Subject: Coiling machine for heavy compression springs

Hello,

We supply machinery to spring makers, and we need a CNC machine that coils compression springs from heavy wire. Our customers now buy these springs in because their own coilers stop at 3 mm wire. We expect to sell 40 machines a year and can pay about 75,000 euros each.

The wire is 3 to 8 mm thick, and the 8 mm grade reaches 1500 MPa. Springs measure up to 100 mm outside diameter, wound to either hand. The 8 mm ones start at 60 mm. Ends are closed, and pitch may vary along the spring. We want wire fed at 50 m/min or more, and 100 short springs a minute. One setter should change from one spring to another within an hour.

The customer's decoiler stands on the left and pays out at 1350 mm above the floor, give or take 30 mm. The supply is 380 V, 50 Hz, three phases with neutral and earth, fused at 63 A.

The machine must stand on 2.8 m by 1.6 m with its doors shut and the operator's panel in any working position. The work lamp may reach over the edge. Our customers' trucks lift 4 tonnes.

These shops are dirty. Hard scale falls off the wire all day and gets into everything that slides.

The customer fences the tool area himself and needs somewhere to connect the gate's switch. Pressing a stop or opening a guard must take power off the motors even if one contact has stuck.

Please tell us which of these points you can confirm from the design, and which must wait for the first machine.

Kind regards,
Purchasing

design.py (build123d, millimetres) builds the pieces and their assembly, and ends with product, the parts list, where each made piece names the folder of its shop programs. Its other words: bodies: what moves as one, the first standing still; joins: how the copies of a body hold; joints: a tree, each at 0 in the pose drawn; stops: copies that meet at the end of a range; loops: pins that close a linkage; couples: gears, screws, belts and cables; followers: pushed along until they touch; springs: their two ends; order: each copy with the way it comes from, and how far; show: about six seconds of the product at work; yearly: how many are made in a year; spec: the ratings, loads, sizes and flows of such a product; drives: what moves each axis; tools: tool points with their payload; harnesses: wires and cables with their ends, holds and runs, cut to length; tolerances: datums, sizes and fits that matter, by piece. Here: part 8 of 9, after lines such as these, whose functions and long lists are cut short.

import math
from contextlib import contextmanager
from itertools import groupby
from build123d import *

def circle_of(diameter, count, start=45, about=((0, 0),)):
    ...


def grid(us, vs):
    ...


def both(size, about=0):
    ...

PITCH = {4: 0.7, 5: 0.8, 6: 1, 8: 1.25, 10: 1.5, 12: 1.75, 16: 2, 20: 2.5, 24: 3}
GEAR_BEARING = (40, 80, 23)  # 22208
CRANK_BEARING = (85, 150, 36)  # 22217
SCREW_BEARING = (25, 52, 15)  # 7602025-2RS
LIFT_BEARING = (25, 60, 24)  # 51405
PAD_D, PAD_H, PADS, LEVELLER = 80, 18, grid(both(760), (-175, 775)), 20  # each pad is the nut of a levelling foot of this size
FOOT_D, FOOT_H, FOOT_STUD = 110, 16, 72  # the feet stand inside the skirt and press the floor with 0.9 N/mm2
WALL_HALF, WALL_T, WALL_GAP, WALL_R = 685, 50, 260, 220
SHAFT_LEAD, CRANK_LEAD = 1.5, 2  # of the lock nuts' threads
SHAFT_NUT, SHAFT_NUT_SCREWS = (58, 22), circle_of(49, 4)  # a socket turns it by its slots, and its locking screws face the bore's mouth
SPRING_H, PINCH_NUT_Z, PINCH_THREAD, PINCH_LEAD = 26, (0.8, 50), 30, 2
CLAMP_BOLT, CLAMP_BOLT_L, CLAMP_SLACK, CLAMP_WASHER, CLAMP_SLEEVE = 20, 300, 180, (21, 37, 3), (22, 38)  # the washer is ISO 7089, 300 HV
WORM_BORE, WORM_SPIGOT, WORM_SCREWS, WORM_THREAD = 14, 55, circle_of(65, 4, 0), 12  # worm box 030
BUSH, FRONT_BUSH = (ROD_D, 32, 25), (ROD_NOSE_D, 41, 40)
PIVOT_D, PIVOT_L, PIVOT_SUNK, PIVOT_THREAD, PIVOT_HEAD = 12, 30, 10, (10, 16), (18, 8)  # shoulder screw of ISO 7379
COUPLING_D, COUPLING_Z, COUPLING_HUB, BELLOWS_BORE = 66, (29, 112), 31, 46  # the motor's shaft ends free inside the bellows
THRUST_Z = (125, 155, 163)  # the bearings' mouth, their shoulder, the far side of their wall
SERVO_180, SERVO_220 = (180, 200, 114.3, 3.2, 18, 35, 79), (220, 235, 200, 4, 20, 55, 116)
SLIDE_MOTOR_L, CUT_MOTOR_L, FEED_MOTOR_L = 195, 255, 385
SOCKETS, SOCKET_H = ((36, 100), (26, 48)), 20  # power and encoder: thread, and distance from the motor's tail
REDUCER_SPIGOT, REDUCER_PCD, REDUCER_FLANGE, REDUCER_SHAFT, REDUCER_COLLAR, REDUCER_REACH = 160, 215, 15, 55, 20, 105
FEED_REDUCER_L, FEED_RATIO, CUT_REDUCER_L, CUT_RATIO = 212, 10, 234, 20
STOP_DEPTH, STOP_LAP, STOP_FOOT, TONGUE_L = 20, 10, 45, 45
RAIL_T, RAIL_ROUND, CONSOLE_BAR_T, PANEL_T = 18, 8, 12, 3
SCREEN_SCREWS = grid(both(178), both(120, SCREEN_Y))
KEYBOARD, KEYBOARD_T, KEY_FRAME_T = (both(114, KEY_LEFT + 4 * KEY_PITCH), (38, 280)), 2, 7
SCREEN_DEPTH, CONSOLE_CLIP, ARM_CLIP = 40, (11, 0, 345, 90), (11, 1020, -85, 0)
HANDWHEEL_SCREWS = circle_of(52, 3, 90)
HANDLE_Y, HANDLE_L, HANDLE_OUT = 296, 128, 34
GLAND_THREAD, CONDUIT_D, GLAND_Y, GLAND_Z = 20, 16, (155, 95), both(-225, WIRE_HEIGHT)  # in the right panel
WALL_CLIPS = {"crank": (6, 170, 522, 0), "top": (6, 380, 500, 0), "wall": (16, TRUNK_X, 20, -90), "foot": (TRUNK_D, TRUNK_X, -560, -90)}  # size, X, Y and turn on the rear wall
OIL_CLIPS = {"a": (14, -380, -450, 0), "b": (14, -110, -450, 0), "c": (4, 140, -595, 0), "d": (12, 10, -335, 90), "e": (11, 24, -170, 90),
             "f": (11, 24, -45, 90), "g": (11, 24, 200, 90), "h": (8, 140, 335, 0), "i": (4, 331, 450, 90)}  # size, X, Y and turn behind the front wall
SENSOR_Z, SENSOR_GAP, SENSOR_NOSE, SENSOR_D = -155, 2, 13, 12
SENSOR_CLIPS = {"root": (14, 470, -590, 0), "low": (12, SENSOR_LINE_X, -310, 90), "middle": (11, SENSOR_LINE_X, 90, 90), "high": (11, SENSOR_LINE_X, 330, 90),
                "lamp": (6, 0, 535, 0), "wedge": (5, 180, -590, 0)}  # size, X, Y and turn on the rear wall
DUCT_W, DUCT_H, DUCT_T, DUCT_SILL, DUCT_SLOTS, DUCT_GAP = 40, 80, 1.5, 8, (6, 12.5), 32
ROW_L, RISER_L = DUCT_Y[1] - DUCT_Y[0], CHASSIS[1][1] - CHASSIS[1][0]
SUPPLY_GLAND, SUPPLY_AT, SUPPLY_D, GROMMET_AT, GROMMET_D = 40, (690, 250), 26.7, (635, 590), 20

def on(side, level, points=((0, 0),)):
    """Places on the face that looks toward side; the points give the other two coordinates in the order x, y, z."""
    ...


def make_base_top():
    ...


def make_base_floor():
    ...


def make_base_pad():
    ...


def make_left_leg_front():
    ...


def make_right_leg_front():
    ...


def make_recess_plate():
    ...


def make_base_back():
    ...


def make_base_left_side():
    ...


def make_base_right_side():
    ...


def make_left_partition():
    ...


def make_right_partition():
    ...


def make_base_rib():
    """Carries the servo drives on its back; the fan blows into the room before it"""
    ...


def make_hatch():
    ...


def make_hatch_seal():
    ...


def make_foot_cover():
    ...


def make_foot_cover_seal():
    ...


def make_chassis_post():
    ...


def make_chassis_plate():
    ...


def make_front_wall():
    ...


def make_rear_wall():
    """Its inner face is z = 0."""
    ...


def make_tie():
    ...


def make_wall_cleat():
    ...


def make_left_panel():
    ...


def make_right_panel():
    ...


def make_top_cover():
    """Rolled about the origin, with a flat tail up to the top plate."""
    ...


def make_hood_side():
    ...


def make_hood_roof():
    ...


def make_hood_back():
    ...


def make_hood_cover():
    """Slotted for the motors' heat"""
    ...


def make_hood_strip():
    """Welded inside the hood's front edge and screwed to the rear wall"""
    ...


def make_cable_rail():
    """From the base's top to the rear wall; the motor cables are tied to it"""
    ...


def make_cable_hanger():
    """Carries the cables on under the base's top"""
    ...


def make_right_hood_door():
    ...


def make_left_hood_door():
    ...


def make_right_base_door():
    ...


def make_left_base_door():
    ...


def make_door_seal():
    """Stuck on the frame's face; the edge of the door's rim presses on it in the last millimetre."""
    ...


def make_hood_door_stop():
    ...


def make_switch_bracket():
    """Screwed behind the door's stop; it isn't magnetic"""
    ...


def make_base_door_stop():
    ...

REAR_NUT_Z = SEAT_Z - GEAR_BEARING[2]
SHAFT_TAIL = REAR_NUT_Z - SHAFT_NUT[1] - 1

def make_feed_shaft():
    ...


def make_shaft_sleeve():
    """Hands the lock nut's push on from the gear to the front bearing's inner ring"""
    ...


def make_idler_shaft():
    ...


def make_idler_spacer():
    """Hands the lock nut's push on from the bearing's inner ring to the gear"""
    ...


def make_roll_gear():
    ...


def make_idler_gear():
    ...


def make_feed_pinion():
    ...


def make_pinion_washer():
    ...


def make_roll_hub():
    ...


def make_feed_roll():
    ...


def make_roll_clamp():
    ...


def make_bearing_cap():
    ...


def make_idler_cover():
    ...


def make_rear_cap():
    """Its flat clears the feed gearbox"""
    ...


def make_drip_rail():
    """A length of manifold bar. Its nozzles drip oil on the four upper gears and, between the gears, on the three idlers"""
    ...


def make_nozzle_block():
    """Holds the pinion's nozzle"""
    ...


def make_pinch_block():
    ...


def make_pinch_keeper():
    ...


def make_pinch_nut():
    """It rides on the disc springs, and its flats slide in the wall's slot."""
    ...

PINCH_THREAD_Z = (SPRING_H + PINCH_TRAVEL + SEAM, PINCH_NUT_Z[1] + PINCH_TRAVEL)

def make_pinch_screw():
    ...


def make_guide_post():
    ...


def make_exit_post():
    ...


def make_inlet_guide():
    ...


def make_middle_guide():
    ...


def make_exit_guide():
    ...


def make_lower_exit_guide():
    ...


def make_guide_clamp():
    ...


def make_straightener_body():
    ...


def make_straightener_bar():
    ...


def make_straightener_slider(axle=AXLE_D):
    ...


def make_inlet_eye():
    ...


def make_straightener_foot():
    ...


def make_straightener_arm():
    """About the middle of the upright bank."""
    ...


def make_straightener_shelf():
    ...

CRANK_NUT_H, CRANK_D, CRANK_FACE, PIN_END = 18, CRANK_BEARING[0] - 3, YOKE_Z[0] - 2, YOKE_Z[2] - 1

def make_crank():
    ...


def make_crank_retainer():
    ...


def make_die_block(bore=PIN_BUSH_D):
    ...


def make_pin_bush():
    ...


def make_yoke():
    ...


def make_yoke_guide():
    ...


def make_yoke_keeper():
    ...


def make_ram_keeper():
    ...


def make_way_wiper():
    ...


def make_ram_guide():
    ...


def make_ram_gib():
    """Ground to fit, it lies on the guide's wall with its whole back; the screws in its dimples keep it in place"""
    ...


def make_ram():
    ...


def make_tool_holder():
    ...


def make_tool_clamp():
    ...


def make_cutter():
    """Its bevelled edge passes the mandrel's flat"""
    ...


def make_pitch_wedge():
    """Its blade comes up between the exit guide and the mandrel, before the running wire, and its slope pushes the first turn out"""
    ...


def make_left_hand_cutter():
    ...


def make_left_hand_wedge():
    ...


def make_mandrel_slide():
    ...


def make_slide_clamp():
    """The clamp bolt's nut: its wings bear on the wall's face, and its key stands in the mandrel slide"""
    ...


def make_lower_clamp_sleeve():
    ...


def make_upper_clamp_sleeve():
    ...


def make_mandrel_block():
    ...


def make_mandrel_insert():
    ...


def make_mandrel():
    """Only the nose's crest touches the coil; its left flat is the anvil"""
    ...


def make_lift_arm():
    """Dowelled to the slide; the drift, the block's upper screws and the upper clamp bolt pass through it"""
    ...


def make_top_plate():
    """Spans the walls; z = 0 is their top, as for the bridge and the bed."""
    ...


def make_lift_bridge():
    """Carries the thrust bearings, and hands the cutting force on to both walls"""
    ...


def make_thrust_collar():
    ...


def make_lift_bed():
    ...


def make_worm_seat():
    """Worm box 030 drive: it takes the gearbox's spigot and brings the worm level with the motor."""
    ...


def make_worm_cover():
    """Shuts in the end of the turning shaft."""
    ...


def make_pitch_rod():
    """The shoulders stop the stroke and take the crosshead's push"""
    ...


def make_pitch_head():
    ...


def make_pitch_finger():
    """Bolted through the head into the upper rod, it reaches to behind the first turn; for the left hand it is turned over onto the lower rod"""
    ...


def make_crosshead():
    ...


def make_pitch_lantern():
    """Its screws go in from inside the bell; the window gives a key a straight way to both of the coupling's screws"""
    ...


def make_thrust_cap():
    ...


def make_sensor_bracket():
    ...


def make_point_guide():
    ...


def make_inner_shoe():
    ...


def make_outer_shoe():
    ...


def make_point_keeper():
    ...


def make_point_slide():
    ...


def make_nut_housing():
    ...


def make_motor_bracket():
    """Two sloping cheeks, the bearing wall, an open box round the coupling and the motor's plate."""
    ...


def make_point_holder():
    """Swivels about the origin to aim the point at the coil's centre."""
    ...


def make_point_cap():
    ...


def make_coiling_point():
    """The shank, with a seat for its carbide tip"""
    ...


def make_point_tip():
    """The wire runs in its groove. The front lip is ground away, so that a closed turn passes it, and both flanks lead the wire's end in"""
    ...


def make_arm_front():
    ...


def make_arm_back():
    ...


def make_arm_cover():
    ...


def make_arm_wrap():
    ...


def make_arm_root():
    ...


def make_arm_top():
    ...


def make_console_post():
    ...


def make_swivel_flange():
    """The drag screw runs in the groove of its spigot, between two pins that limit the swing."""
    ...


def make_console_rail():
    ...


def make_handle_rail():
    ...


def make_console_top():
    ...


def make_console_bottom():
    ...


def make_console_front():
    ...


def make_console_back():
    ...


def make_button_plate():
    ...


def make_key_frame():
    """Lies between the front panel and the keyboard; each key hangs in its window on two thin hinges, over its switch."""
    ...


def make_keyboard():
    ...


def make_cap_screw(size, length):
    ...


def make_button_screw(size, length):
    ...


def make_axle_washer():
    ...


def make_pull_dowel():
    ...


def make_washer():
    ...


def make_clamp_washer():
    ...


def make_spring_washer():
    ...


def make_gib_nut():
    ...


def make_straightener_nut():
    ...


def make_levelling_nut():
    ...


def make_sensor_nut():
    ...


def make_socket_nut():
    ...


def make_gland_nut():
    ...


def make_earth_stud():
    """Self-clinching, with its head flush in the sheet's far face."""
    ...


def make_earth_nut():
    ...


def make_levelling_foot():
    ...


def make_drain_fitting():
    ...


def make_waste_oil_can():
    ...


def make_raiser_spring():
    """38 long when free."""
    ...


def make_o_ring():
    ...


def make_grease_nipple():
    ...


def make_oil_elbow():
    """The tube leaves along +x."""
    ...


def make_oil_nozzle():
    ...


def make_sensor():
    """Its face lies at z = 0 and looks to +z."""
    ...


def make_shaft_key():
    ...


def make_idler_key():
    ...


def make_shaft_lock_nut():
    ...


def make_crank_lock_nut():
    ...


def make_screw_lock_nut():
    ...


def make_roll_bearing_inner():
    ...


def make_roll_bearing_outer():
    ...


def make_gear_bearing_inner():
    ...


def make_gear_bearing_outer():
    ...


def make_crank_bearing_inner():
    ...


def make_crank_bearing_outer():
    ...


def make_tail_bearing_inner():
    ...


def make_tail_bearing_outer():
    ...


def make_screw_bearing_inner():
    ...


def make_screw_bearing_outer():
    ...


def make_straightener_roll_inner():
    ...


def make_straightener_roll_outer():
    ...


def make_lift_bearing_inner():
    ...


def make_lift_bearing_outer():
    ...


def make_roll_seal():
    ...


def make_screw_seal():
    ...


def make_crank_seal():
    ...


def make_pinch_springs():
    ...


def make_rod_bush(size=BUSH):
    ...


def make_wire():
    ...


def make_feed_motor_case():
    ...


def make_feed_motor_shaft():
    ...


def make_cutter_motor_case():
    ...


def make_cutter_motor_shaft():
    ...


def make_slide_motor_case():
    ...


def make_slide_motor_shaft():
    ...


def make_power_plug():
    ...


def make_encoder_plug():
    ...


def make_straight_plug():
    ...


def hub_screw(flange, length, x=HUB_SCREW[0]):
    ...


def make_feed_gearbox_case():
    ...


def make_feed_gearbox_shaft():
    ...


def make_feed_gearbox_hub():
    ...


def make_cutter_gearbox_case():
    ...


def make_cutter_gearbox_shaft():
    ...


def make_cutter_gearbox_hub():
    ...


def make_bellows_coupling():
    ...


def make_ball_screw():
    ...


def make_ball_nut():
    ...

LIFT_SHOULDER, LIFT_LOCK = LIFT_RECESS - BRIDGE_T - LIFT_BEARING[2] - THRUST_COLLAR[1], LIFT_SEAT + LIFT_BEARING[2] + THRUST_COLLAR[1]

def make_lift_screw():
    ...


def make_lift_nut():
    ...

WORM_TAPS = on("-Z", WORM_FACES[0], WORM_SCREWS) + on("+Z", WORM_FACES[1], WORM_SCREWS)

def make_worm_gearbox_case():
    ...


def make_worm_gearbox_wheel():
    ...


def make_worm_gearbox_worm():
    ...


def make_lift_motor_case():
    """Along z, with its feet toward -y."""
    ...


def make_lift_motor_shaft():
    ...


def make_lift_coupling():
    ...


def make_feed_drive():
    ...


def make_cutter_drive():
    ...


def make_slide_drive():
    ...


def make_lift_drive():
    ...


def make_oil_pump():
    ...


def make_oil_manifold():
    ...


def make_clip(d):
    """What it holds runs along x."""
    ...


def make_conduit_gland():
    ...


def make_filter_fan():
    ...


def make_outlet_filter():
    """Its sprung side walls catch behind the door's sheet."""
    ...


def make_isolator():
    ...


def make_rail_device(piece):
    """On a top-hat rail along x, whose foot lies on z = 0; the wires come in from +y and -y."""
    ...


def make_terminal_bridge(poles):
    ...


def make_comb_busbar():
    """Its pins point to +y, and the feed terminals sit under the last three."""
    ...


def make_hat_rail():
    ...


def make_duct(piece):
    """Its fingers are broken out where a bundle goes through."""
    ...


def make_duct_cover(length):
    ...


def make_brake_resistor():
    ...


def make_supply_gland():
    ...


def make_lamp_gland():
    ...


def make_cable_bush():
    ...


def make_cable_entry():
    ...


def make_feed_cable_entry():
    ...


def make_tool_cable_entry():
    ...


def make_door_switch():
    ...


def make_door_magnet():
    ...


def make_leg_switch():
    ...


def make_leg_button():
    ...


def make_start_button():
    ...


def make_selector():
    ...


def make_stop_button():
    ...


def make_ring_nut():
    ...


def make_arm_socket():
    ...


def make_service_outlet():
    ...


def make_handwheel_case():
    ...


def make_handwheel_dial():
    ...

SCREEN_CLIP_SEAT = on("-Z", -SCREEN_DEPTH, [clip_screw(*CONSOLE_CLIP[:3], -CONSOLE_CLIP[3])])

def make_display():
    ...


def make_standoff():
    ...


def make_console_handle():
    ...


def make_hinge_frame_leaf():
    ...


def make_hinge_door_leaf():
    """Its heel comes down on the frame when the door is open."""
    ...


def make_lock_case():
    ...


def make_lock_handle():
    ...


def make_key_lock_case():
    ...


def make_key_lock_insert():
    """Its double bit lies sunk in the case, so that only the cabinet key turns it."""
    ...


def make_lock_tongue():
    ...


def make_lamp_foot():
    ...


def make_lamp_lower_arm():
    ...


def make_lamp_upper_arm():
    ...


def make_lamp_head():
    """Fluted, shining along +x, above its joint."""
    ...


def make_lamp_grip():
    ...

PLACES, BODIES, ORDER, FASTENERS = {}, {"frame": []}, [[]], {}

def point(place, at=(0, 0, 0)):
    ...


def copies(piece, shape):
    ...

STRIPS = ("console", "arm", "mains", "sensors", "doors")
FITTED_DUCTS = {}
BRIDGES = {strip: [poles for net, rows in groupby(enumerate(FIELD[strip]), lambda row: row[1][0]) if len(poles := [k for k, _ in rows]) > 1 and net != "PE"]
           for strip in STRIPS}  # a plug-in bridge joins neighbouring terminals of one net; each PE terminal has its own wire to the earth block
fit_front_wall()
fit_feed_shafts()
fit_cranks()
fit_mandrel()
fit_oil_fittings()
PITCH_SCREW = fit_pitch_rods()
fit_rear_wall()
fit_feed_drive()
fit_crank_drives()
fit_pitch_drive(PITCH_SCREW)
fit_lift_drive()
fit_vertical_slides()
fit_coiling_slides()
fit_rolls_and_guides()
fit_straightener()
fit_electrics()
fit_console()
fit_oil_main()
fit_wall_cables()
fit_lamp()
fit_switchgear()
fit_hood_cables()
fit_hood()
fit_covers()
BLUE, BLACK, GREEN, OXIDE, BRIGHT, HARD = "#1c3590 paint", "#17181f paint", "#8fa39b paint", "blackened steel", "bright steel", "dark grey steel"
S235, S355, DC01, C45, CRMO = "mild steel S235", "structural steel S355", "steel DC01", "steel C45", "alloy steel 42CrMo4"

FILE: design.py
MADE = [
    (S235, BLUE, "Base top, Base floor, Base pad, Left leg front, Right leg front, Recess plate, Base back, Base left side, Base right side, "
                 "Left partition, Right partition, Base rib, Base door stop, Hood strip, Hood door stop, Cable rail, Cable hanger, Chassis post, Wall cleat"),
    (DC01, BLUE, "Hatch, Foot cover, Left base door, Right base door, Left panel, Right panel, Hood side, Hood roof, Hood back, Hood cover, Left hood door, Right hood door"),
    (DC01, "#8d9196 paint", "Top cover"),
    (S355, "nickel", "Front wall, Rear wall, Top plate, Lift bed"),
    (S235, "zinc steel", "Sensor bracket, Chassis plate"),
    ("stainless steel 304", "stainless steel", "Switch bracket"),
    (S355, OXIDE, "Lower clamp sleeve, Upper clamp sleeve"),
    (S235, OXIDE, "Straightener foot, Straightener arm, Straightener shelf"),
    (S235, BLACK, "Arm wrap, Arm root, Arm front, Arm back, Arm top, Arm cover, Console post"),
    (C45, OXIDE, "Tie, Lower bearing cap, Idler cover, Rear cap, Pinion washer, Pinch nut, Guide post, Exit post, Guide clamp, Straightener body, Straightener bar, "
                 "Crank retainer, Lift bridge, Lift arm, Pitch head, Crosshead, Thrust cap, Inner shoe, Outer shoe, Swivel flange"),
    (C45, BRIGHT, "Upper bearing cap, Roll hub, Roll clamp, Yoke keeper, Ram keeper, Point keeper, Pinch keeper, Mandrel block"),
    (C45, HARD, "Pinch block, Nut housing"),
    (CRMO, BRIGHT, "Feed shaft, Idler shaft, Idler spacer, Yoke, Ram, Point slide, Die block, Pitch rod, Thrust collar"),
    ("tool steel D2", BRIGHT, "Mandrel insert"),
    (CRMO, HARD, "Crank, Coiling point"),
    (CRMO, OXIDE, "Straightener slider, Pinch screw, Tool holder, Tool clamp, Point holder, Point cap, Slide clamp"),
    ("case-hardening steel 20MnCr5", "grey steel", "Roll gear, Idler gear, Feed pinion"),
    ("tool steel D2", HARD, "Feed roll, Inlet guide, Middle guide, Exit guide, Lower exit guide, Inlet eye, Pitch wedge, Left hand wedge, Pitch finger"),
    ("high-speed steel M2", HARD, "Cutter, Left hand cutter, Mandrel"),
    ("tungsten carbide", "grey steel", "Point tip"),
    ("cast iron GJL-300", BRIGHT, "Ram guide, Point guide"),
    ("cast iron GJL-300", HARD, "Yoke guide"),
    ("ductile iron GJS-600", OXIDE, "Mandrel slide"),
    ("cast iron GJL-300", BLACK, "Motor bracket, Pitch lantern"),
    ("bronze CuAl10", "bronze", "Pin bush"),
    ("bronze CuSn12", "bronze", "Ram gib"),
    ("aluminium 6061-T6", "aluminium", "Drip rail, Nozzle block, Console rail, Handle rail"),
    ("aluminium 6061-T6", BLACK, "Console top, Console bottom"),
    ("aluminium 6061-T6", GREEN, "Worm seat, Worm cover"),
    ("aluminium 5052-H32", BLACK, "Console front, Console back"),
    ("aluminium 5052-H32", "#b9c4d2 paint", "Button plate"),
    ("PA12", "#dfe1ea plastic", "Key frame"),
    ("FR4", "green", "Keyboard"),
    (S355, OXIDE, "Shaft sleeve"),
]
PIECES = {name: {"folder": name.lower().replace(" ", "_"), "material": material, "finish": finish} for material, finish, names in MADE for name in names.split(", ")}


def thread(d, pitch, zs, male=False, place=Location()):
    return [{"male": male, "d": d, "pitch": pitch, "from": point(place, (0, 0, zs[0])), "to": point(place, (0, 0, zs[1]))}]


def taps(places, size, depth):
    return [t for place in places for t in thread(size, PITCH[size], (0, -depth), place=place)]


def bought(name, *parts):
    """Each part: piece, material, finish, grams and, if it has any, threads."""
    for piece, material, finish, grams, *threads in parts:
        PIECES[piece] = {"bought": name, "material": material, "finish": finish, "grams": grams, **({"threads": threads[0]} if threads else {})}


PIECES["Pinch nut"]["threads"] = thread(PINCH_THREAD, PINCH_LEAD, (SPRING_H, PINCH_NUT_Z[1]))
PIECES["Pinch screw"]["threads"] = thread(PINCH_THREAD, PINCH_LEAD, PINCH_THREAD_Z, True)
PIECES["Feed shaft"]["threads"] = PIECES["Idler shaft"]["threads"] = thread(GEAR_BEARING[0], SHAFT_LEAD, (SHAFT_TAIL, REAR_NUT_Z + 1), True)
PIECES["Crank"]["threads"] = thread(CRANK_BEARING[0], CRANK_LEAD, (-WALL_T - CRANK_NUT_H - 2, 1 - WALL_T), True)
PIECES.update(FASTENERS)
PIECES.update({f"Washer M{size}": {"bought": f"ISO7089 M{size}", "finish": OXIDE} for size in (10, CLAMP_BOLT)})
PIECES["Earth stud"] = {"bought": "STUD M6x12", "finish": "zinc steel"}
PIECES.update({name + " nut": {"bought": f"ISO4035 M{size}", "finish": OXIDE} for name, size in (("Gib", 6), ("Straightener", 8), ("Levelling", LEVELLER))})
PIECES["O-ring"] = {"bought": "ORING 4x1.5", "material": "rubber NBR"}
PIECES["Wire"] = {"bought": "spring steel wire 8 mm", "material": "spring steel", "finish": BRIGHT, "grams": 485, "prop": True}
for stem, sold_as, ring_grams in [
        ("Roll bearing", "spherical roller bearing 22211 ZZ, shielded and greased, 55 x 100 x 25, 125 kN", (500, 340)),
        ("Gear bearing", "spherical roller bearing 22208 E with steel cage, 40 x 80 x 23", (318, 212)),
        ("Crank bearing", "spherical roller bearing 22217 ZZ, shielded and greased, 85 x 150 x 36, 285 kN", (1600, 1050)),
        ("Tail bearing", "deep groove ball bearing 6016-2RS, 80 x 125 x 22", (340, 510)),
        ("Screw bearing", "angular contact ball screw support bearing 7602025-2RS, sealed and greased, 25 x 52 x 15, 60 deg, 22 kN", (45, 115)),
        ("Lift bearing", "thrust ball bearing 51405, 25 x 60 x 24, 89 kN static", (220, 120)),
        ("Straightener roll", "grooved track roller bearing, two rows of rollers, sealed and greased, 20 x 47 x 25, 28.5 kN, 35 kN static", (115, 115))]:
    bought(sold_as, *[(f"{stem} {side}", "bearing steel 100Cr6", "ground steel", grams) for side, grams in zip(("inner", "outer"), ring_grams)])
for stem, sold_as, servo, case_length, case_grams, shaft_grams in [
        ("Feed motor", "AC servo motor 220 flange, 15 kW, 1500 rpm, 400 V", SERVO_220, FEED_MOTOR_L, 59160, 8840),
        ("Cutter motor", "AC servo motor 180 flange, 4.5 kW, 1500 rpm, top speed 3000 rpm, 400 V, brake", SERVO_180, CUT_MOTOR_L, 18800, 2700),
        ("Slide motor", "AC servo motor 180 flange, 2.7 kW, 1500 rpm, 400 V", SERVO_180, SLIDE_MOTOR_L, 12500, 2000)]:
    sockets = [t for d, from_tail in SOCKETS for t in thread(d, 1.5, (SOCKET_H - 14, SOCKET_H), True, on("+Y", servo[0] / 2, [(0, from_tail - case_length)])[0])]
    bought(sold_as, (stem + " case", "aluminium and steel", BLACK, case_grams, sockets), (stem + " shaft", C45, "steel", shaft_grams))
for stem, sold_as, servo, case_length, case_grams, hub_grams in [
        ("Feed gearbox", "planetary servo gearbox 180, ratio 10, 1050 N m, 1890 N m peak, shouldered shaft, for a 220 flange", SERVO_220, FEED_REDUCER_L, 28000, 3500),
        ("Cutter gearbox", "planetary servo gearbox 180, ratio 20, 1050 N m, 1890 N m peak, shouldered shaft, for a 180 flange", SERVO_180, CUT_REDUCER_L, 28000, 1800)]:
    bought(sold_as, (stem + " case", "steel and aluminium", "grey paint", case_grams, taps(on("-Z", -case_length, circle_of(servo[1], 4)), 12, 24)),
           (stem + " shaft", CRMO, "steel", 3800, taps(on("+Z", REDUCER_REACH), 20, 40)), (stem + " hub", "steel", "steel", hub_grams, taps(hub_screw(servo, case_length, -1), 8, 18)))
bought("ball screw and nut 32 x 5, thread 150 long, with a ground collar, 18.8 kN",
       ("Ball screw", "bearing steel", BRIGHT, 1200, thread(SCREW_BEARING[0], 1.5, (COUPLING_Z[1], THRUST_Z[0] + 1), True)), ("Ball nut", "bearing steel", BRIGHT, 619))
bought("trapezoidal lead screw and bronze nut Tr32 x 6, thread 540 long, plain shank 32 long",
       ("Lift screw", C45, BRIGHT, 3500, thread(LIFT_BEARING[0], 1.5, (LIFT_LOCK - 2, LIFT_LOCK + 14), True)), ("Lift nut", "bronze", "bronze", 980))
bought("worm gearbox 030, ratio 15, bore 14, input shaft 12, 18 N m", ("Worm gearbox case", "aluminium", GREEN, 1100, taps(WORM_TAPS, 6, WORM_THREAD)),
       ("Worm gearbox wheel", "cast iron and bronze", "steel", 300), ("Worm gearbox worm", "case-hardening steel", "steel", 150))
bought("three-phase gear motor 90 frame, 230 V 90 W, ratio 3, 450 rpm", ("Lift motor case", "aluminium and steel", "#3a4660 paint", 4900), ("Lift motor shaft", C45, "steel", 80))
bought("jaw coupling 40 x 64 with clamp hubs, bores 12", ("Lift coupling", "aluminium", "aluminium", 160))
bought("metal bellows coupling 66 x 83 with clamp hubs, 60 N m, bores 35 and 20", ("Bellows coupling", "aluminium and stainless steel", "aluminium", 550))
bought("precision lock nut M40 x 1.5, 58 x 22, four axial locking screws", ("Shaft lock nut", CRMO, OXIDE, 226, thread(40, 1.5, (0, SHAFT_NUT[1]))))
bought("precision lock nut M85 x 2, 110 x 18, radial screws", ("Crank lock nut", CRMO, OXIDE, 510, thread(85, 2, (0, CRANK_NUT_H))))
bought("precision lock nut M25 x 1.5, 38 x 12, radial screws", ("Screw lock nut", CRMO, OXIDE, 55, thread(25, 1.5, (0, 12))))
bought("shoulder screw 12 x 30, M10, ISO 7379, 12.9", ("Shoulder screw", "alloy steel 12.9", OXIDE, 49, thread(10, PITCH[10], (-2 * PITCH[10], -PIVOT_THREAD[1]), True)))
bought("large washer M10, ISO 7093, 10.5 x 30 x 2.5, 300 HV", ("Axle washer", "steel", "zinc steel", 12))
bought("parallel key DIN6885 A 14 x 9 x 45, steel C45", ("Shaft key", C45, "steel", 41))
bought("parallel key DIN6885 A 16 x 10 x 45, steel C45", ("Idler key", C45, "steel", 52))
bought("hardened dowel pin 20 m6 x 55 with an M10 pulling thread, steel, ISO 8735", ("Pull dowel", "hardened steel, 60 HRC", "ground steel", 123))
bought("rotary shaft seal 65 x 85 x 10, type AS, nbr", ("Roll seal", "rubber NBR", "black rubber", 30))
bought("rotary shaft seal 95 x 115 x 12, type AS, nbr", ("Crank seal", "rubber NBR", "black rubber", 50))
bought("rotary shaft seal 32 x 45 x 7, type AS, nbr", ("Screw seal", "rubber NBR", "black rubber", 8))
bought("stack of 4 x 2 disc springs DIN 2093 A, 50 x 25.4 x 3, 28.4 free, 24000 N", ("Pinch springs", "spring steel", OXIDE, 274))
bought("sintered bronze bush 25 x 32 x 25", ("Rod bush", "sintered bronze", "bronze", 52))
bought("sintered bronze bush 35 x 41 x 40", ("Front rod bush", "sintered bronze", "bronze", 95))
bought("spring lock washer M20, DIN 127 B, 20.2 x 33.6 x 4", ("Spring washer", "spring steel", "zinc steel", 17))
bought("flat-wire compression spring for a 16 pocket, 38 free, 34 N/mm", ("Raiser spring", "spring steel", "blue", 19))
bought("grease nipple M6, DIN 71412 A, straight", ("Grease nipple", "zinc steel", "zinc steel", 3.1, thread(6, 1, (-5.5, 0), True)))
bought("straight fitting M12 x 1.5 for 10 mm oil tube", ("Drain fitting", "brass", "nickel", 36, thread(12, 1.5, (-12, 0), True)))
bought("translucent can 5 L, vented cap with a fitting for 10 mm tube", ("Waste oil can", "HDPE", "white plastic", 260))
bought("swivel levelling foot M20, base 110, 40 kN", ("Levelling foot", "zinc steel", "zinc steel", 1050, thread(LEVELLER, PITCH[LEVELLER], (FOOT_H, FOOT_STUD), True)))
bought("swivel elbow M6 for 4 mm oil tube, 30 bar", ("Oil elbow", "brass", "nickel", 12, thread(6, 1, (-5, 0), True)))
bought("inductive sensor M12, non-flush, 4 mm, PNP 24 V, plug M12", ("Sensor", "brass, nickel plated", "nickel", 28, thread(SENSOR_D, 1, (-60, -5), True)))
bought("serrated flange nut M6, class 8, zinc plated, DIN 6923", ("Earth nut", "zinc steel", "zinc steel", 3.3, thread(6, 1, (0, 6))))
bought("thin nut M12 x 1", ("Sensor nut", "brass, nickel plated", "nickel", 4.6, thread(SENSOR_D, 1, (0, 4))))
bought("angled motor plug, size 22, 4 power and 2 brake pins, 500 V 46 A", ("Power plug", "aluminium", "#2c4038 paint", 180, thread(SOCKETS[0][0], 1.5, (-14, 0))))
bought("angled encoder plug, size 16, 6 pins", ("Encoder plug", "aluminium", "#2c4038 paint", 100, thread(SOCKETS[1][0], 1.5, (-14, 0))))
bought("straight encoder plug, size 16, 6 pins", ("Straight plug", "aluminium", "#2c4038 paint", 60, thread(SOCKETS[1][0], 1.5, (-14, 0))))
bought("servo drive 15 kW, 400 V, 37 A, 260 x 400 x 260", ("Feed drive", "aluminium and PC-ABS V0", "dark grey plastic", 18000))
bought("servo drive 5 kW, 400 V, 17 A, 135 x 290 x 230", ("Cutter drive", "aluminium and PC-ABS V0", "dark grey plastic", 5500))
bought("servo drive 3 kW, 400 V, 11.9 A, 110 x 260 x 200", ("Slide drive", "aluminium and PC-ABS V0", "dark grey plastic", 4500))
bought("frequency inverter 0.2 kW, 230 V, 1.6 A, 72 x 160 x 130", ("Lift drive", "aluminium and PC-ABS V0", "dark grey plastic", 900))
bought("central lubrication unit, 4 L, 230 V 25 W, 20 bar, outlet in front, with level and pressure switches", ("Oil pump", "aluminium and clear abs", "grey", 4000))
bought("oil distributor, inlet 6, 7 metered and 2 plain outlets 4", ("Oil manifold", "aluminium", "aluminium", 305))
bought("oil metering unit M6, 0.2 cm3 a pulse, 30 bar, with check valve and drip pipe", ("Oil nozzle", "brass", "brass", 17, thread(6, 1, (-5, 0), True)))
for clip_d, *_ in (*WALL_CLIPS.values(), *OIL_CLIPS.values(), *SENSOR_CLIPS.values(), ARM_CLIP):
    bought(f"rubber-lined clip {clip_d} mm for an M5 screw", (f"Clip {clip_d}", "steel and rubber", "zinc steel", clip_d * 0.8))
bought("conduit gland M20 x 1.5 for conduit 12", ("Conduit gland", "PA6", "black plastic", 13, thread(GLAND_THREAD, 1.5, (-11, 0), True)))
bought("gland lock nut M20 x 1.5", ("Gland nut", "PA6", "black plastic", 2, thread(GLAND_THREAD, 1.5, (0, 6))))
bought("screw-on filter fan for thick walls, 323 square, 700 m3/h, 230 V 95 W", ("Filter fan", "ABS V0", "light grey plastic", 4400))
bought("cabinet outlet filter, cut-out 292", ("Outlet filter", "ABS V0", "light grey plastic", 950))
bought("lockable main switch 63 A, 4-pole, 400 V", ("Isolator", "PA6 V0", "red plastic", 420))
for device_name, sold_as, device_grams in [
        ("Main breaker", "miniature circuit breaker, 4 poles, C 63 A, 400 V", 460), ("Feed breaker", "miniature circuit breaker, 3 poles, C 32 A, 400 V", 340),
        ("Drive breaker", "miniature circuit breaker, 3 poles, C 20 A, 400 V", 340), ("Control breaker", "residual current breaker with overload, 1 pole and neutral, C 6 A, 30 mA, 230 V", 130),
        ("Contactor pair", "two power contactors 65 A 400 V, poles linked in series, each with 1 NO + 1 NC mirror contact and a coil 24 V 5 W", 1800),
        ("Lift breaker", "miniature circuit breaker, 1 pole and neutral, C 4 A, 230 V", 120), ("Power supply", "power supply for a top-hat rail, 230 V to 24 V 10 A, 240 W", 620),
        ("Circuit protector", "electronic fuse module 24 V, 4 channels of 1 to 6 A, with 0 V terminals", 160), ("Pump relay", "slim relay with socket, coil 24 V, contact 250 V 6 A", 35),
        ("Safety relay", "two-channel emergency stop relay 24 V, 3 NO 6 A", 190), ("Motion controller", "motion controller, 8 bus axes, Ethernet, 16 in, 8 out, 24 V 10 W", 480),
        ("Terminal strip", "block of 15 push-in rail terminals 1.5 mm2, 500 V 17 A, with bridge sockets", 60), ("Earth block", "two-tier earth terminal block for a top-hat rail, 10 x 25 and 10 x 10 mm2", 260),
        ("End stop", "screw end clamp for a top-hat rail", 12)]:
    bought(sold_as, (device_name, "PA6-GF30 V0", "light grey plastic", device_grams))
for bridge_poles in sorted({len(poles) for strip in STRIPS for poles in BRIDGES[strip]}):
    bought(f"insulated plug-in bridge for rail terminals, {bridge_poles} poles, 17 A", (f"Terminal bridge {bridge_poles}", "copper and PA6 V0", "red plastic", 0.4 * bridge_poles))
bought("insulated comb busbar, 3 phases, 9 pins, 16 mm2, 400 V 80 A, with feed terminals", ("Comb busbar", "copper and PVC V0", "light grey plastic", 160))
bought(f"top-hat rail 35 x 7.5, EN 60715, cut to {ROW_L}", ("Hat rail", "zinc steel", "zinc steel", 180))
for duct_name, (_, duct_l, duct_h, *_) in FITTED_DUCTS.items():
    bought(f"slotted wiring duct {DUCT_W} x {duct_h}, cut to {duct_l}", (duct_name, "PVC", "grey plastic", round(duct_l * (0.1 + 0.0022 * duct_h))))
    bought(f"cover for a wiring duct {DUCT_W} wide, cut to {duct_l}", (f"Duct cover {duct_l}", "PVC", "grey plastic", round(0.087 * duct_l)))
bought("aluminium-housed braking resistor 32 ohm 500 W with leads, earth lead and thermostat", ("Brake resistor", "aluminium", "aluminium", 1100))
bought("nickel-plated gland M40 x 1.5, closed on a cable of 27", ("Supply gland", "brass", "nickel", 140, thread(SUPPLY_GLAND, 1.5, (-9, 0), True)))
bought("nylon gland M20 x 1.5, closed on a cable of 6", ("Lamp gland", "PA6", "black plastic", 12, thread(GLAND_THREAD, 1.5, (-9, 0), True)))
bought("push-in rubber cable bush for a 20 hole", ("Cable bush", "rubber NBR", "black rubber", 5))
for entry_name, entry_cables in (("Cable entry", 11), ("Feed cable entry", 2), ("Tool cable entry", 6)):
    bought(f"split cable entry frame 147 x 58 with gasket and NBR grommets for {entry_cables} cables, oil-tight, IP65", (entry_name, "PA6-GF30 and rubber", "black plastic", 190))
bought("coded magnet safety switch 26 x 36, 2 contacts 24 V 0.4 A, with cable", ("Door switch", "PA6-GF30", "red plastic", 25))
bought("coded magnet 26 x 36 for a safety switch", ("Door magnet", "PA6-GF30", "red plastic", 20))
bought("twin push button on-off, 24 V, 1 NO + 1 NC", ("Leg switch", "PA6 V0", "black plastic", 70), ("On button", "PA6", "#17805c plastic", 5), ("Off button", "PA6", "#d0302a plastic", 5))
DEVICE_THREAD = thread(22, 1.5, (-14, 0), True)
bought("industrial push button 22 mm, momentary, 1 NO, 24 V", ("Start button", "PA6", "#1a9a78 plastic", 40, DEVICE_THREAD))
bought("rotary selector switch 22 mm, 24 V, with knob", ("Selector", "PA6", "aluminium", 50, DEVICE_THREAD))
bought("emergency stop button 22 mm, 40 mm head, twist release, 2 NC", ("Stop button", "PA6", "#d81e3c plastic", 56, DEVICE_THREAD))
bought("panel ring nut M22 x 1.5", ("Ring nut", "PA6", "grey plastic", 4, thread(22, 1.5, (0, 6))))
bought("round panel socket 16 mm, 4 pins, 125 V, 5 A", ("Arm socket", "zinc alloy", "nickel", 14, thread(16, 1, (-14, 0), True)))
bought("round panel socket 16 mm, 4 pins, key B, 125 V, 5 A", ("Fence socket", "zinc alloy", "nickel", 14, thread(16, 1, (-14, 0), True)))
bought("panel nut M16 x 1", ("Socket nut", "brass", "nickel", 3, thread(16, 1, (0, 3))))
bought("panel outlet 230 V 6 A", ("Service outlet", "PC V0", "white plastic", 30))
bought("handwheel pulse encoder 60 mm, 100 detents, 24 V", ("Handwheel case", "aluminium", "grey paint", 130, taps(on("-Z", 0, HANDWHEEL_SCREWS), 4, 7)), ("Handwheel dial", "aluminium", "aluminium", 90))
bought("open-frame panel computer with a 17 inch display, 24 V 35 W",
       ("Display", "steel and glass", "#101c28 plastic", 3200, taps(on("+Z", 0, SCREEN_SCREWS), 4, 9) + taps(SCREEN_CLIP_SEAT, 5, 9)))
PIECES["Standoff"] = {"bought": f"STANDOFF M4x{PANEL_T + KEY_FRAME_T}", "finish": OXIDE}
bought("bow handle 10 x 128, M5", ("Console handle", "steel", "chrome", 110, taps(on("-Z", 0, grid([0], both(HANDLE_L / 2))), 5, 10)))
bought("screw-on cabinet hinge 44 x 60, stop at 110 deg", ("Hinge frame leaf", "zinc", BLUE, 60), ("Hinge door leaf", "zinc", BLUE, 42))
bought("quarter-turn lock with handle, M22", ("Lock case", "zinc", "chrome", 70, thread(22, 1.5, (-19, 0), True)), ("Lock handle", "zinc", "chrome", 80, taps(on("-Z", -STOP_DEPTH - 3.5), 5, 12)))
bought("quarter-turn cabinet lock for a 5 mm double-bit key, M22, IP65", ("Key lock case", "zinc", "chrome", 36, thread(22, 1.5, (-19, 0), True)),
       ("Key lock insert", "zinc", "chrome", 20, taps(on("-Z", -STOP_DEPTH - 3.5), 5, 12)))
bought("self-adhesive EPDM foam sealing strip 25 x 3, 2.6 m", ("Hatch seal", "EPDM foam", "black rubber", 28))
bought("self-adhesive EPDM foam sealing strip 25 x 3, 0.4 m", ("Foot cover seal", "EPDM foam", "black rubber", 3))
bought("self-adhesive EPDM foam sealing strip 8 x 3, 2.1 m", ("Door seal", "EPDM foam", "black rubber", 7.5))
bought("self-adhesive wool felt wiper strip 8 x 6, cut to 90", ("Way wiper", "felt", "grey felt", 1.5))
bought("cam 45 for a quarter-turn lock", ("Lock tongue", "steel", "zinc steel", 28))
bought("jointed machine lamp with friction hinges, 24 V 50 W", ("Lamp foot", "aluminium", BLACK, 250), ("Lamp lower arm", "aluminium", BLACK, 350),
       ("Lamp upper arm", "aluminium", "#e4e8ee paint", 350), ("Lamp head", "aluminium", "chrome", 700), ("Lamp grip", "PA6", "black plastic", 50))

if __name__ == "__main__":
    assembly = Compound(children=[
        *copies("Base floor", make_base_floor()),  # Base floor
        *copies("Base pad", make_base_pad()),  # Base pad
        *copies("Left partition", make_left_partition()),  # Left partition
        *copies("Right partition", make_right_partition()),  # Right partition
        *copies("Base rib", make_base_rib()),  # Base rib
        *copies("Chassis post", make_chassis_post()),  # Chassis post
        *copies("Recess plate", make_recess_plate()),  # Recess plate
        *copies("Base left side", make_base_left_side()),  # Base left side
        *copies("Base right side", make_base_right_side()),  # Base right side
        *copies("Left leg front", make_left_leg_front()),  # Left leg front
        *copies("Right leg front", make_right_leg_front()),  # Right leg front
        *copies("Base back", make_base_back()),  # Base back
        *copies("Base top", make_base_top()),  # Base top
        *copies("Base door stop", make_base_door_stop()),  # Base door stop
        *copies("Levelling nut", make_levelling_nut()),  # Levelling nut
        *copies("Levelling foot", make_levelling_foot()),  # Levelling foot
        *copies("Drain fitting", make_drain_fitting()),  # Drain fitting
        *copies("Waste oil can", make_waste_oil_can()),  # Waste oil can
        *copies("Front wall", make_front_wall()),  # Front wall
        *copies("Pull dowel", make_pull_dowel()),  # Pull dowel
        *copies("Idler shaft", make_idler_shaft()),  # Idler shaft
        *copies("Idler key", make_idler_key()),  # Idler key
        *copies("Idler spacer", make_idler_spacer()),  # Idler spacer
        *copies("Gear bearing inner", make_gear_bearing_inner()),  # Gear bearing inner
        *copies("Gear bearing outer", make_gear_bearing_outer()),  # Gear bearing outer
        *copies("Shaft key", make_shaft_key()),  # Shaft key
        *copies("Idler gear", make_idler_gear()),  # Idler gear
        *copies("Idler cover", make_idler_cover()),  # Idler cover
        *copies("Feed shaft", make_feed_shaft()),  # Feed shaft
        *copies("Roll bearing inner", make_roll_bearing_inner()),  # Roll bearing inner
        *copies("Roll bearing outer", make_roll_bearing_outer()),  # Roll bearing outer

        *copies("Shaft sleeve", make_shaft_sleeve()),  # Shaft sleeve
        *copies("Roll gear", make_roll_gear()),  # Roll gear
        *copies("Lower bearing cap", make_bearing_cap()),  # Lower bearing cap
        *copies("Roll seal", make_roll_seal()),  # Roll seal
        *copies("Pinch block", make_pinch_block()),  # Pinch block
        *copies("Pinch keeper", make_pinch_keeper()),  # Pinch keeper
        *copies("Pinch springs", make_pinch_springs()),  # Pinch springs
        *copies("Pinch nut", make_pinch_nut()),  # Pinch nut
        *copies("Pinch screw", make_pinch_screw()),  # Pinch screw
        *copies("Raiser spring", make_raiser_spring()),  # Raiser spring
        *copies("Upper bearing cap", make_bearing_cap()),  # Upper bearing cap
        *copies("Crank", make_crank()),  # Crank
        *copies("Crank bearing inner", make_crank_bearing_inner()),  # Crank bearing inner
        *copies("Crank bearing outer", make_crank_bearing_outer()),  # Crank bearing outer
        *copies("Crank lock nut", make_crank_lock_nut()),  # Crank lock nut
        *copies("Crank retainer", make_crank_retainer()),  # Crank retainer
        *copies("Crank seal", make_crank_seal()),  # Crank seal
        *copies("Screw seal", make_screw_seal()),  # Screw seal
        *copies("Mandrel slide", make_mandrel_slide()),  # Mandrel slide
        *copies("Mandrel block", make_mandrel_block()),  # Mandrel block
        *copies("Mandrel insert", make_mandrel_insert()),  # Mandrel insert
        *copies("Mandrel", make_mandrel()),  # Mandrel
        *copies("Slide clamp", make_slide_clamp()),  # Slide clamp
        *copies("Lower clamp sleeve", make_lower_clamp_sleeve()),  # Lower clamp sleeve
        *copies("Upper clamp sleeve", make_upper_clamp_sleeve()),  # Upper clamp sleeve
        *copies("Washer M20", make_clamp_washer()),  # Washer M20
        *copies("Grease nipple", make_grease_nipple()),  # Grease nipple
        *copies("Lift arm", make_lift_arm()),  # Lift arm
        *copies("Lift screw", make_lift_screw()),  # Lift screw
        *copies("Lift nut", make_lift_nut()),  # Lift nut
        *copies("Oil manifold", make_oil_manifold()),  # Oil manifold
        *copies("Oil elbow", make_oil_elbow()),  # Oil elbow
        *copies("Clip 14", make_clip(14)),  # Clip 14
        *copies("Clip 4", make_clip(4)),  # Clip 4
        *copies("Clip 12", make_clip(12)),  # Clip 12
        *copies("Clip 11", make_clip(11)),  # Clip 11
        *copies("Clip 8", make_clip(8)),  # Clip 8
        *copies("Rod bush", make_rod_bush()),  # Rod bush
        *copies("Front rod bush", make_rod_bush(FRONT_BUSH)),  # Front rod bush
        *copies("Pitch rod", make_pitch_rod()),  # Pitch rod
        *copies("Crosshead", make_crosshead()),  # Crosshead
        *copies("Pitch head", make_pitch_head()),  # Pitch head
        *copies("Ball screw", make_ball_screw()),  # Ball screw
        *copies("Ball nut", make_ball_nut()),  # Ball nut
        *copies("Tie", make_tie()),  # Tie
        *copies("Rear wall", make_rear_wall()),  # Rear wall
        *copies("Wall cleat", make_wall_cleat()),  # Wall cleat
        *copies("Drip rail", make_drip_rail()),  # Drip rail
        *copies("Nozzle block", make_nozzle_block()),  # Nozzle block
        *copies("Oil nozzle", make_oil_nozzle()),  # Oil nozzle
        *copies("Sensor bracket", make_sensor_bracket()),  # Sensor bracket
        *copies("Sensor", make_sensor()),  # Sensor
        *copies("Sensor nut", make_sensor_nut()),  # Sensor nut
        *copies("Clip 6", make_clip(6)),  # Clip 6
        *copies("Clip 16", make_clip(16)),  # Clip 16
        *copies("Clip 19", make_clip(19)),  # Clip 19
        *copies("Clip 5", make_clip(5)),  # Clip 5
        *copies("Shaft lock nut", make_shaft_lock_nut()),  # Shaft lock nut
        *copies("Rear cap", make_rear_cap()),  # Rear cap
        *copies("Feed gearbox case", make_feed_gearbox_case()),  # Feed gearbox case
        *copies("Feed gearbox shaft", make_feed_gearbox_shaft()),  # Feed gearbox shaft
        *copies("Feed gearbox hub", make_feed_gearbox_hub()),  # Feed gearbox hub
        *copies("Feed pinion", make_feed_pinion()),  # Feed pinion
        *copies("Pinion washer", make_pinion_washer()),  # Pinion washer
        *copies("Spring washer", make_spring_washer()),  # Spring washer
        *copies("Feed motor case", make_feed_motor_case()),  # Feed motor case
        *copies("Feed motor shaft", make_feed_motor_shaft()),  # Feed motor shaft
        *copies("Power plug", make_power_plug()),  # Power plug
        *copies("Encoder plug", make_encoder_plug()),  # Encoder plug
        *copies("Tail bearing inner", make_tail_bearing_inner()),  # Tail bearing inner
        *copies("Tail bearing outer", make_tail_bearing_outer()),  # Tail bearing outer
        *copies("Cutter gearbox case", make_cutter_gearbox_case()),  # Cutter gearbox case
        *copies("Cutter gearbox shaft", make_cutter_gearbox_shaft()),  # Cutter gearbox shaft
        *copies("Cutter gearbox hub", make_cutter_gearbox_hub()),  # Cutter gearbox hub
        *copies("Cutter motor case", make_cutter_motor_case()),  # Cutter motor case
        *copies("Cutter motor shaft", make_cutter_motor_shaft()),  # Cutter motor shaft
        *copies("Pitch lantern", make_pitch_lantern()),  # Pitch lantern
        *copies("Screw bearing inner", make_screw_bearing_inner()),  # Screw bearing inner
        *copies("Screw bearing outer", make_screw_bearing_outer()),  # Screw bearing outer
        *copies("Screw lock nut", make_screw_lock_nut()),  # Screw lock nut
        *copies("Thrust cap", make_thrust_cap()),  # Thrust cap
        *copies("Bellows coupling", make_bellows_coupling()),  # Bellows coupling
        *copies("Slide motor case", make_slide_motor_case()),  # Slide motor case
        *copies("Slide motor shaft", make_slide_motor_shaft()),  # Slide motor shaft
        *copies("Lift bearing inner", make_lift_bearing_inner()),  # Lift bearing inner
        *copies("Lift bearing outer", make_lift_bearing_outer()),  # Lift bearing outer
        *copies("Lift bridge", make_lift_bridge()),  # Lift bridge
        *copies("Top plate", make_top_plate()),  # Top plate
        *copies("Lift bed", make_lift_bed()),  # Lift bed
        *copies("Thrust collar", make_thrust_collar()),  # Thrust collar
        *copies("Worm seat", make_worm_seat()),  # Worm seat
        *copies("Worm cover", make_worm_cover()),  # Worm cover
        *copies("Worm gearbox case", make_worm_gearbox_case()),  # Worm gearbox case
        *copies("Worm gearbox wheel", make_worm_gearbox_wheel()),  # Worm gearbox wheel
        *copies("Worm gearbox worm", make_worm_gearbox_worm()),  # Worm gearbox worm
        *copies("Lift coupling", make_lift_coupling()),  # Lift coupling
        *copies("Lift motor case", make_lift_motor_case()),  # Lift motor case
        *copies("Lift motor shaft", make_lift_motor_shaft()),  # Lift motor shaft
        *copies("Ram guide", make_ram_guide()),  # Ram guide
        *copies("O-ring", make_o_ring()),  # O-ring
        *copies("Ram", make_ram()),  # Ram
        *copies("Ram gib", make_ram_gib()),  # Ram gib
        *copies("Gib nut", make_gib_nut()),  # Gib nut
        *copies("Ram keeper", make_ram_keeper()),  # Ram keeper
        *copies("Yoke guide", make_yoke_guide()),  # Yoke guide
        *copies("Die block", make_die_block()),  # Die block
        *copies("Way wiper", make_way_wiper()),  # Way wiper
        *copies("Pin bush", make_pin_bush()),  # Pin bush
        *copies("Yoke", make_yoke()),  # Yoke
        *copies("Yoke keeper", make_yoke_keeper()),  # Yoke keeper
        *copies("Tool holder", make_tool_holder()),  # Tool holder
        *copies("Cutter", make_cutter()),  # Cutter
        *copies("Tool clamp", make_tool_clamp()),  # Tool clamp
        *copies("Pitch wedge", make_pitch_wedge()),  # Pitch wedge
        *copies("Left hand cutter", make_left_hand_cutter()),  # Left hand cutter
        *copies("Left hand wedge", make_left_hand_wedge()),  # Left hand wedge
        *copies("Point guide", make_point_guide()),  # Point guide
        *copies("Point slide", make_point_slide()),  # Point slide
        *copies("Nut housing", make_nut_housing()),  # Nut housing
        *copies("Point keeper", make_point_keeper()),  # Point keeper
        *copies("Motor bracket", make_motor_bracket()),  # Motor bracket
        *copies("Straight plug", make_straight_plug()),  # Straight plug
        *copies("Point holder", make_point_holder()),  # Point holder
        *copies("Washer M10", make_washer()),  # Washer M10
        *copies("Coiling point", make_coiling_point()),  # Coiling point
        *copies("Point tip", make_point_tip()),  # Point tip
        *copies("Point cap", make_point_cap()),  # Point cap
        *copies("Inner shoe", make_inner_shoe()),  # Inner shoe
        *copies("Outer shoe", make_outer_shoe()),  # Outer shoe
        *copies("Earth stud", make_earth_stud()),  # Earth stud
        *copies("Earth nut", make_earth_nut()),  # Earth nut
        *copies("Guide post", make_guide_post()),  # Guide post
        *copies("Inlet guide", make_inlet_guide()),  # Inlet guide
        *copies("Guide clamp", make_guide_clamp()),  # Guide clamp
        *copies("Middle guide", make_middle_guide()),  # Middle guide
        *copies("Exit post", make_exit_post()),  # Exit post
        *copies("Exit guide", make_exit_guide()),  # Exit guide
        *copies("Lower exit guide", make_lower_exit_guide()),  # Lower exit guide
        *copies("Roll hub", make_roll_hub()),  # Roll hub
        *copies("Feed roll", make_feed_roll()),  # Feed roll
        *copies("Roll clamp", make_roll_clamp()),  # Roll clamp
        *copies("Pitch finger", make_pitch_finger()),  # Pitch finger
        *copies("Straightener foot", make_straightener_foot()),  # Straightener foot
        *copies("Straightener arm", make_straightener_arm()),  # Straightener arm
        *copies("Straightener shelf", make_straightener_shelf()),  # Straightener shelf
        *copies("Straightener body", make_straightener_body()),  # Straightener body
        *copies("Straightener slider", make_straightener_slider()),  # Straightener slider
        *copies("Straightener roll inner", make_straightener_roll_inner()),  # Straightener roll inner
        *copies("Straightener roll outer", make_straightener_roll_outer()),  # Straightener roll outer
        *copies("Axle washer", make_axle_washer()),  # Axle washer
        *copies("Straightener nut", make_straightener_nut()),  # Straightener nut
        *copies("Straightener bar", make_straightener_bar()),  # Straightener bar
        *copies("Inlet eye", make_inlet_eye()),  # Inlet eye
        *copies("Cutter drive", make_cutter_drive()),  # Cutter drive
        *copies("Feed drive", make_feed_drive()),  # Feed drive
        *copies("Slide drive", make_slide_drive()),  # Slide drive
        *copies("Brake resistor", make_brake_resistor()),  # Brake resistor
        *copies("Lift drive", make_lift_drive()),  # Lift drive
        *copies("Oil pump", make_oil_pump()),  # Oil pump
        *copies("Filter fan", make_filter_fan()),  # Filter fan
        *copies("Leg switch", make_leg_switch()),  # Leg switch
        *copies("On button", make_leg_button()),  # On button
        *copies("Off button", make_leg_button()),  # Off button
        *copies("Arm wrap", make_arm_wrap()),  # Arm wrap
        *copies("Arm root", make_arm_root()),  # Arm root
        *copies("Arm front", make_arm_front()),  # Arm front
        *copies("Arm back", make_arm_back()),  # Arm back
        *copies("Arm top", make_arm_top()),  # Arm top
        *copies("Console post", make_console_post()),  # Console post
        *copies("Arm socket", make_arm_socket()),  # Arm socket
        *copies("Fence socket", make_arm_socket()),  # Fence socket
        *copies("Socket nut", make_socket_nut()),  # Socket nut
        *copies("Stop button", make_stop_button()),  # Stop button
        *copies("Ring nut", make_ring_nut()),  # Ring nut
        *copies("Service outlet", make_service_outlet()),  # Service outlet
        *copies("Console bottom", make_console_bottom()),  # Console bottom
        *copies("Swivel flange", make_swivel_flange()),  # Swivel flange
        *copies("Console top", make_console_top()),  # Console top
        *copies("Handle rail", make_handle_rail()),  # Handle rail
        *copies("Console rail", make_console_rail()),  # Console rail
        *copies("Console handle", make_console_handle()),  # Console handle
        *copies("Console front", make_console_front()),  # Console front
        *copies("Button plate", make_button_plate()),  # Button plate
        *copies("Standoff", make_standoff()),  # Standoff
        *copies("Key frame", make_key_frame()),  # Key frame
        *copies("Keyboard", make_keyboard()),  # Keyboard
        *copies("Display", make_display()),  # Display
        *copies("Start button", make_start_button()),  # Start button
        *copies("Selector", make_selector()),  # Selector
        *copies("Handwheel case", make_handwheel_case()),  # Handwheel case
        *copies("Handwheel dial", make_handwheel_dial()),  # Handwheel dial
        *copies("Conduit gland", make_conduit_gland()),  # Conduit gland
        *copies("Right panel", make_right_panel()),  # Right panel
        *copies("Gland nut", make_gland_nut()),  # Gland nut
        *copies("Lamp foot", make_lamp_foot()),  # Lamp foot
        *copies("Lamp lower arm", make_lamp_lower_arm()),  # Lamp lower arm
        *copies("Lamp upper arm", make_lamp_upper_arm()),  # Lamp upper arm
        *copies("Lamp head", make_lamp_head()),  # Lamp head
        *copies("Lamp grip", make_lamp_grip()),  # Lamp grip
        *copies("Lamp gland", make_lamp_gland()),  # Lamp gland
        *copies("Isolator", make_isolator()),  # Isolator
        *copies("Supply gland", make_supply_gland()),  # Supply gland
        *copies("Cable bush", make_cable_bush()),  # Cable bush
        *copies("Cable entry", make_cable_entry()),  # Cable entry
        *copies("Chassis plate", make_chassis_plate()),  # Chassis plate
        *copies("Hat rail", make_hat_rail()),  # Hat rail
        *copies("End stop", make_rail_device("End stop")),  # End stop
        *copies("Terminal strip", make_rail_device("Terminal strip")),  # Terminal strip
        *copies("Terminal bridge 2", make_terminal_bridge(2)),  # Terminal bridge 2
        *copies("Terminal bridge 3", make_terminal_bridge(3)),  # Terminal bridge 3
        *copies("Terminal bridge 5", make_terminal_bridge(5)),  # Terminal bridge 5
        *copies("Pump relay", make_rail_device("Pump relay")),  # Pump relay
        *copies("Safety relay", make_rail_device("Safety relay")),  # Safety relay
        *copies("Circuit protector", make_rail_device("Circuit protector")),  # Circuit protector
        *copies("Motion controller", make_rail_device("Motion controller")),  # Motion controller
        *copies("Power supply", make_rail_device("Power supply")),  # Power supply
        *copies("Control breaker", make_rail_device("Control breaker")),  # Control breaker
        *copies("Drive breaker", make_rail_device("Drive breaker")),  # Drive breaker
        *copies("Feed breaker", make_rail_device("Feed breaker")),  # Feed breaker
        *copies("Lift breaker", make_rail_device("Lift breaker")),  # Lift breaker
        *copies("Contactor pair", make_rail_device("Contactor pair")),  # Contactor pair
        *copies("Main breaker", make_rail_device("Main breaker")),  # Main breaker
        *copies("Earth block", make_rail_device("Earth block")),  # Earth block
        *copies("Comb busbar", make_comb_busbar()),  # Comb busbar
        *copies("Lower duct", make_duct("Lower duct")),  # Lower duct
        *copies("Middle duct", make_duct("Middle duct")),  # Middle duct
        *copies("Upper duct", make_duct("Upper duct")),  # Upper duct
        *copies("Riser duct", make_duct("Riser duct")),  # Riser duct
        *copies("Right drive duct", make_duct("Right drive duct")),  # Right drive duct
        *copies("Left drive duct", make_duct("Left drive duct")),  # Left drive duct
        *copies("Duct cover 420", make_duct_cover(420)),  # Duct cover 420
        *copies("Cable rail", make_cable_rail()),  # Cable rail
        *copies("Cable hanger", make_cable_hanger()),  # Cable hanger
        *copies("Feed cable entry", make_feed_cable_entry()),  # Feed cable entry
        *copies("Tool cable entry", make_tool_cable_entry()),  # Tool cable entry
        *copies("Left panel", make_left_panel()),  # Left panel
        *copies("Top cover", make_top_cover()),  # Top cover
        *copies("Hood back", make_hood_back()),  # Hood back
        *copies("Hood side", make_hood_side()),  # Hood side
        *copies("Hood roof", make_hood_roof()),  # Hood roof
        *copies("Hood strip", make_hood_strip()),  # Hood strip
        *copies("Hood door stop", make_hood_door_stop()),  # Hood door stop
        *copies("Switch bracket", make_switch_bracket()),  # Switch bracket
        *copies("Door switch", make_door_switch()),  # Door switch
        *copies("Duct cover 485", make_duct_cover(485)),  # Duct cover 485
        *copies("Duct cover 520", make_duct_cover(520)),  # Duct cover 520
        *copies("Hatch", make_hatch()),  # Hatch
        *copies("Hatch seal", make_hatch_seal()),  # Hatch seal
        *copies("Foot cover", make_foot_cover()),  # Foot cover
        *copies("Foot cover seal", make_foot_cover_seal()),  # Foot cover seal
        *copies("Door seal", make_door_seal()),  # Door seal
        *copies("Arm cover", make_arm_cover()),  # Arm cover
        *copies("Console back", make_console_back()),  # Console back
        *copies("Hood cover", make_hood_cover()),  # Hood cover
        *copies("Left hood door", make_left_hood_door()),  # Left hood door
        *copies("Lock case", make_lock_case()),  # Lock case
        *copies("Lock handle", make_lock_handle()),  # Lock handle
        *copies("Key lock case", make_key_lock_case()),  # Key lock case
        *copies("Key lock insert", make_key_lock_insert()),  # Key lock insert
        *copies("Lock tongue", make_lock_tongue()),  # Lock tongue
        *copies("Door magnet", make_door_magnet()),  # Door magnet
        *copies("Hinge frame leaf", make_hinge_frame_leaf()),  # Hinge frame leaf
        *copies("Hinge door leaf", make_hinge_door_leaf()),  # Hinge door leaf
        *copies("Right hood door", make_right_hood_door()),  # Right hood door
        *copies("Left base door", make_left_base_door()),  # Left base door
        *copies("Outlet filter", make_outlet_filter()),  # Outlet filter
        *copies("Right base door", make_right_base_door()),  # Right base door
        *copies("Wire", make_wire()),  # Wire
        *copies("Button screw M4x6", make_button_screw(4, 6)),  # Button screw M4x6
        *copies("Button screw M4x10", make_button_screw(4, 10)),  # Button screw M4x10
        *copies("Button screw M4x12", make_button_screw(4, 12)),  # Button screw M4x12
        *copies("Button screw M4x16", make_button_screw(4, 16)),  # Button screw M4x16
        *copies("Button screw M5x10", make_button_screw(5, 10)),  # Button screw M5x10
        *copies("Button screw M6x12", make_button_screw(6, 12)),  # Button screw M6x12
        *copies("Cap screw M5x12", make_cap_screw(5, 12)),  # Cap screw M5x12
        *copies("Cap screw M5x16", make_cap_screw(5, 16)),  # Cap screw M5x16
        *copies("Cap screw M5x25", make_cap_screw(5, 25)),  # Cap screw M5x25
        *copies("Cap screw M5x35", make_cap_screw(5, 35)),  # Cap screw M5x35
        *copies("Cap screw M5x55", make_cap_screw(5, 55)),  # Cap screw M5x55
        *copies("Cap screw M6x12", make_cap_screw(6, 12)),  # Cap screw M6x12
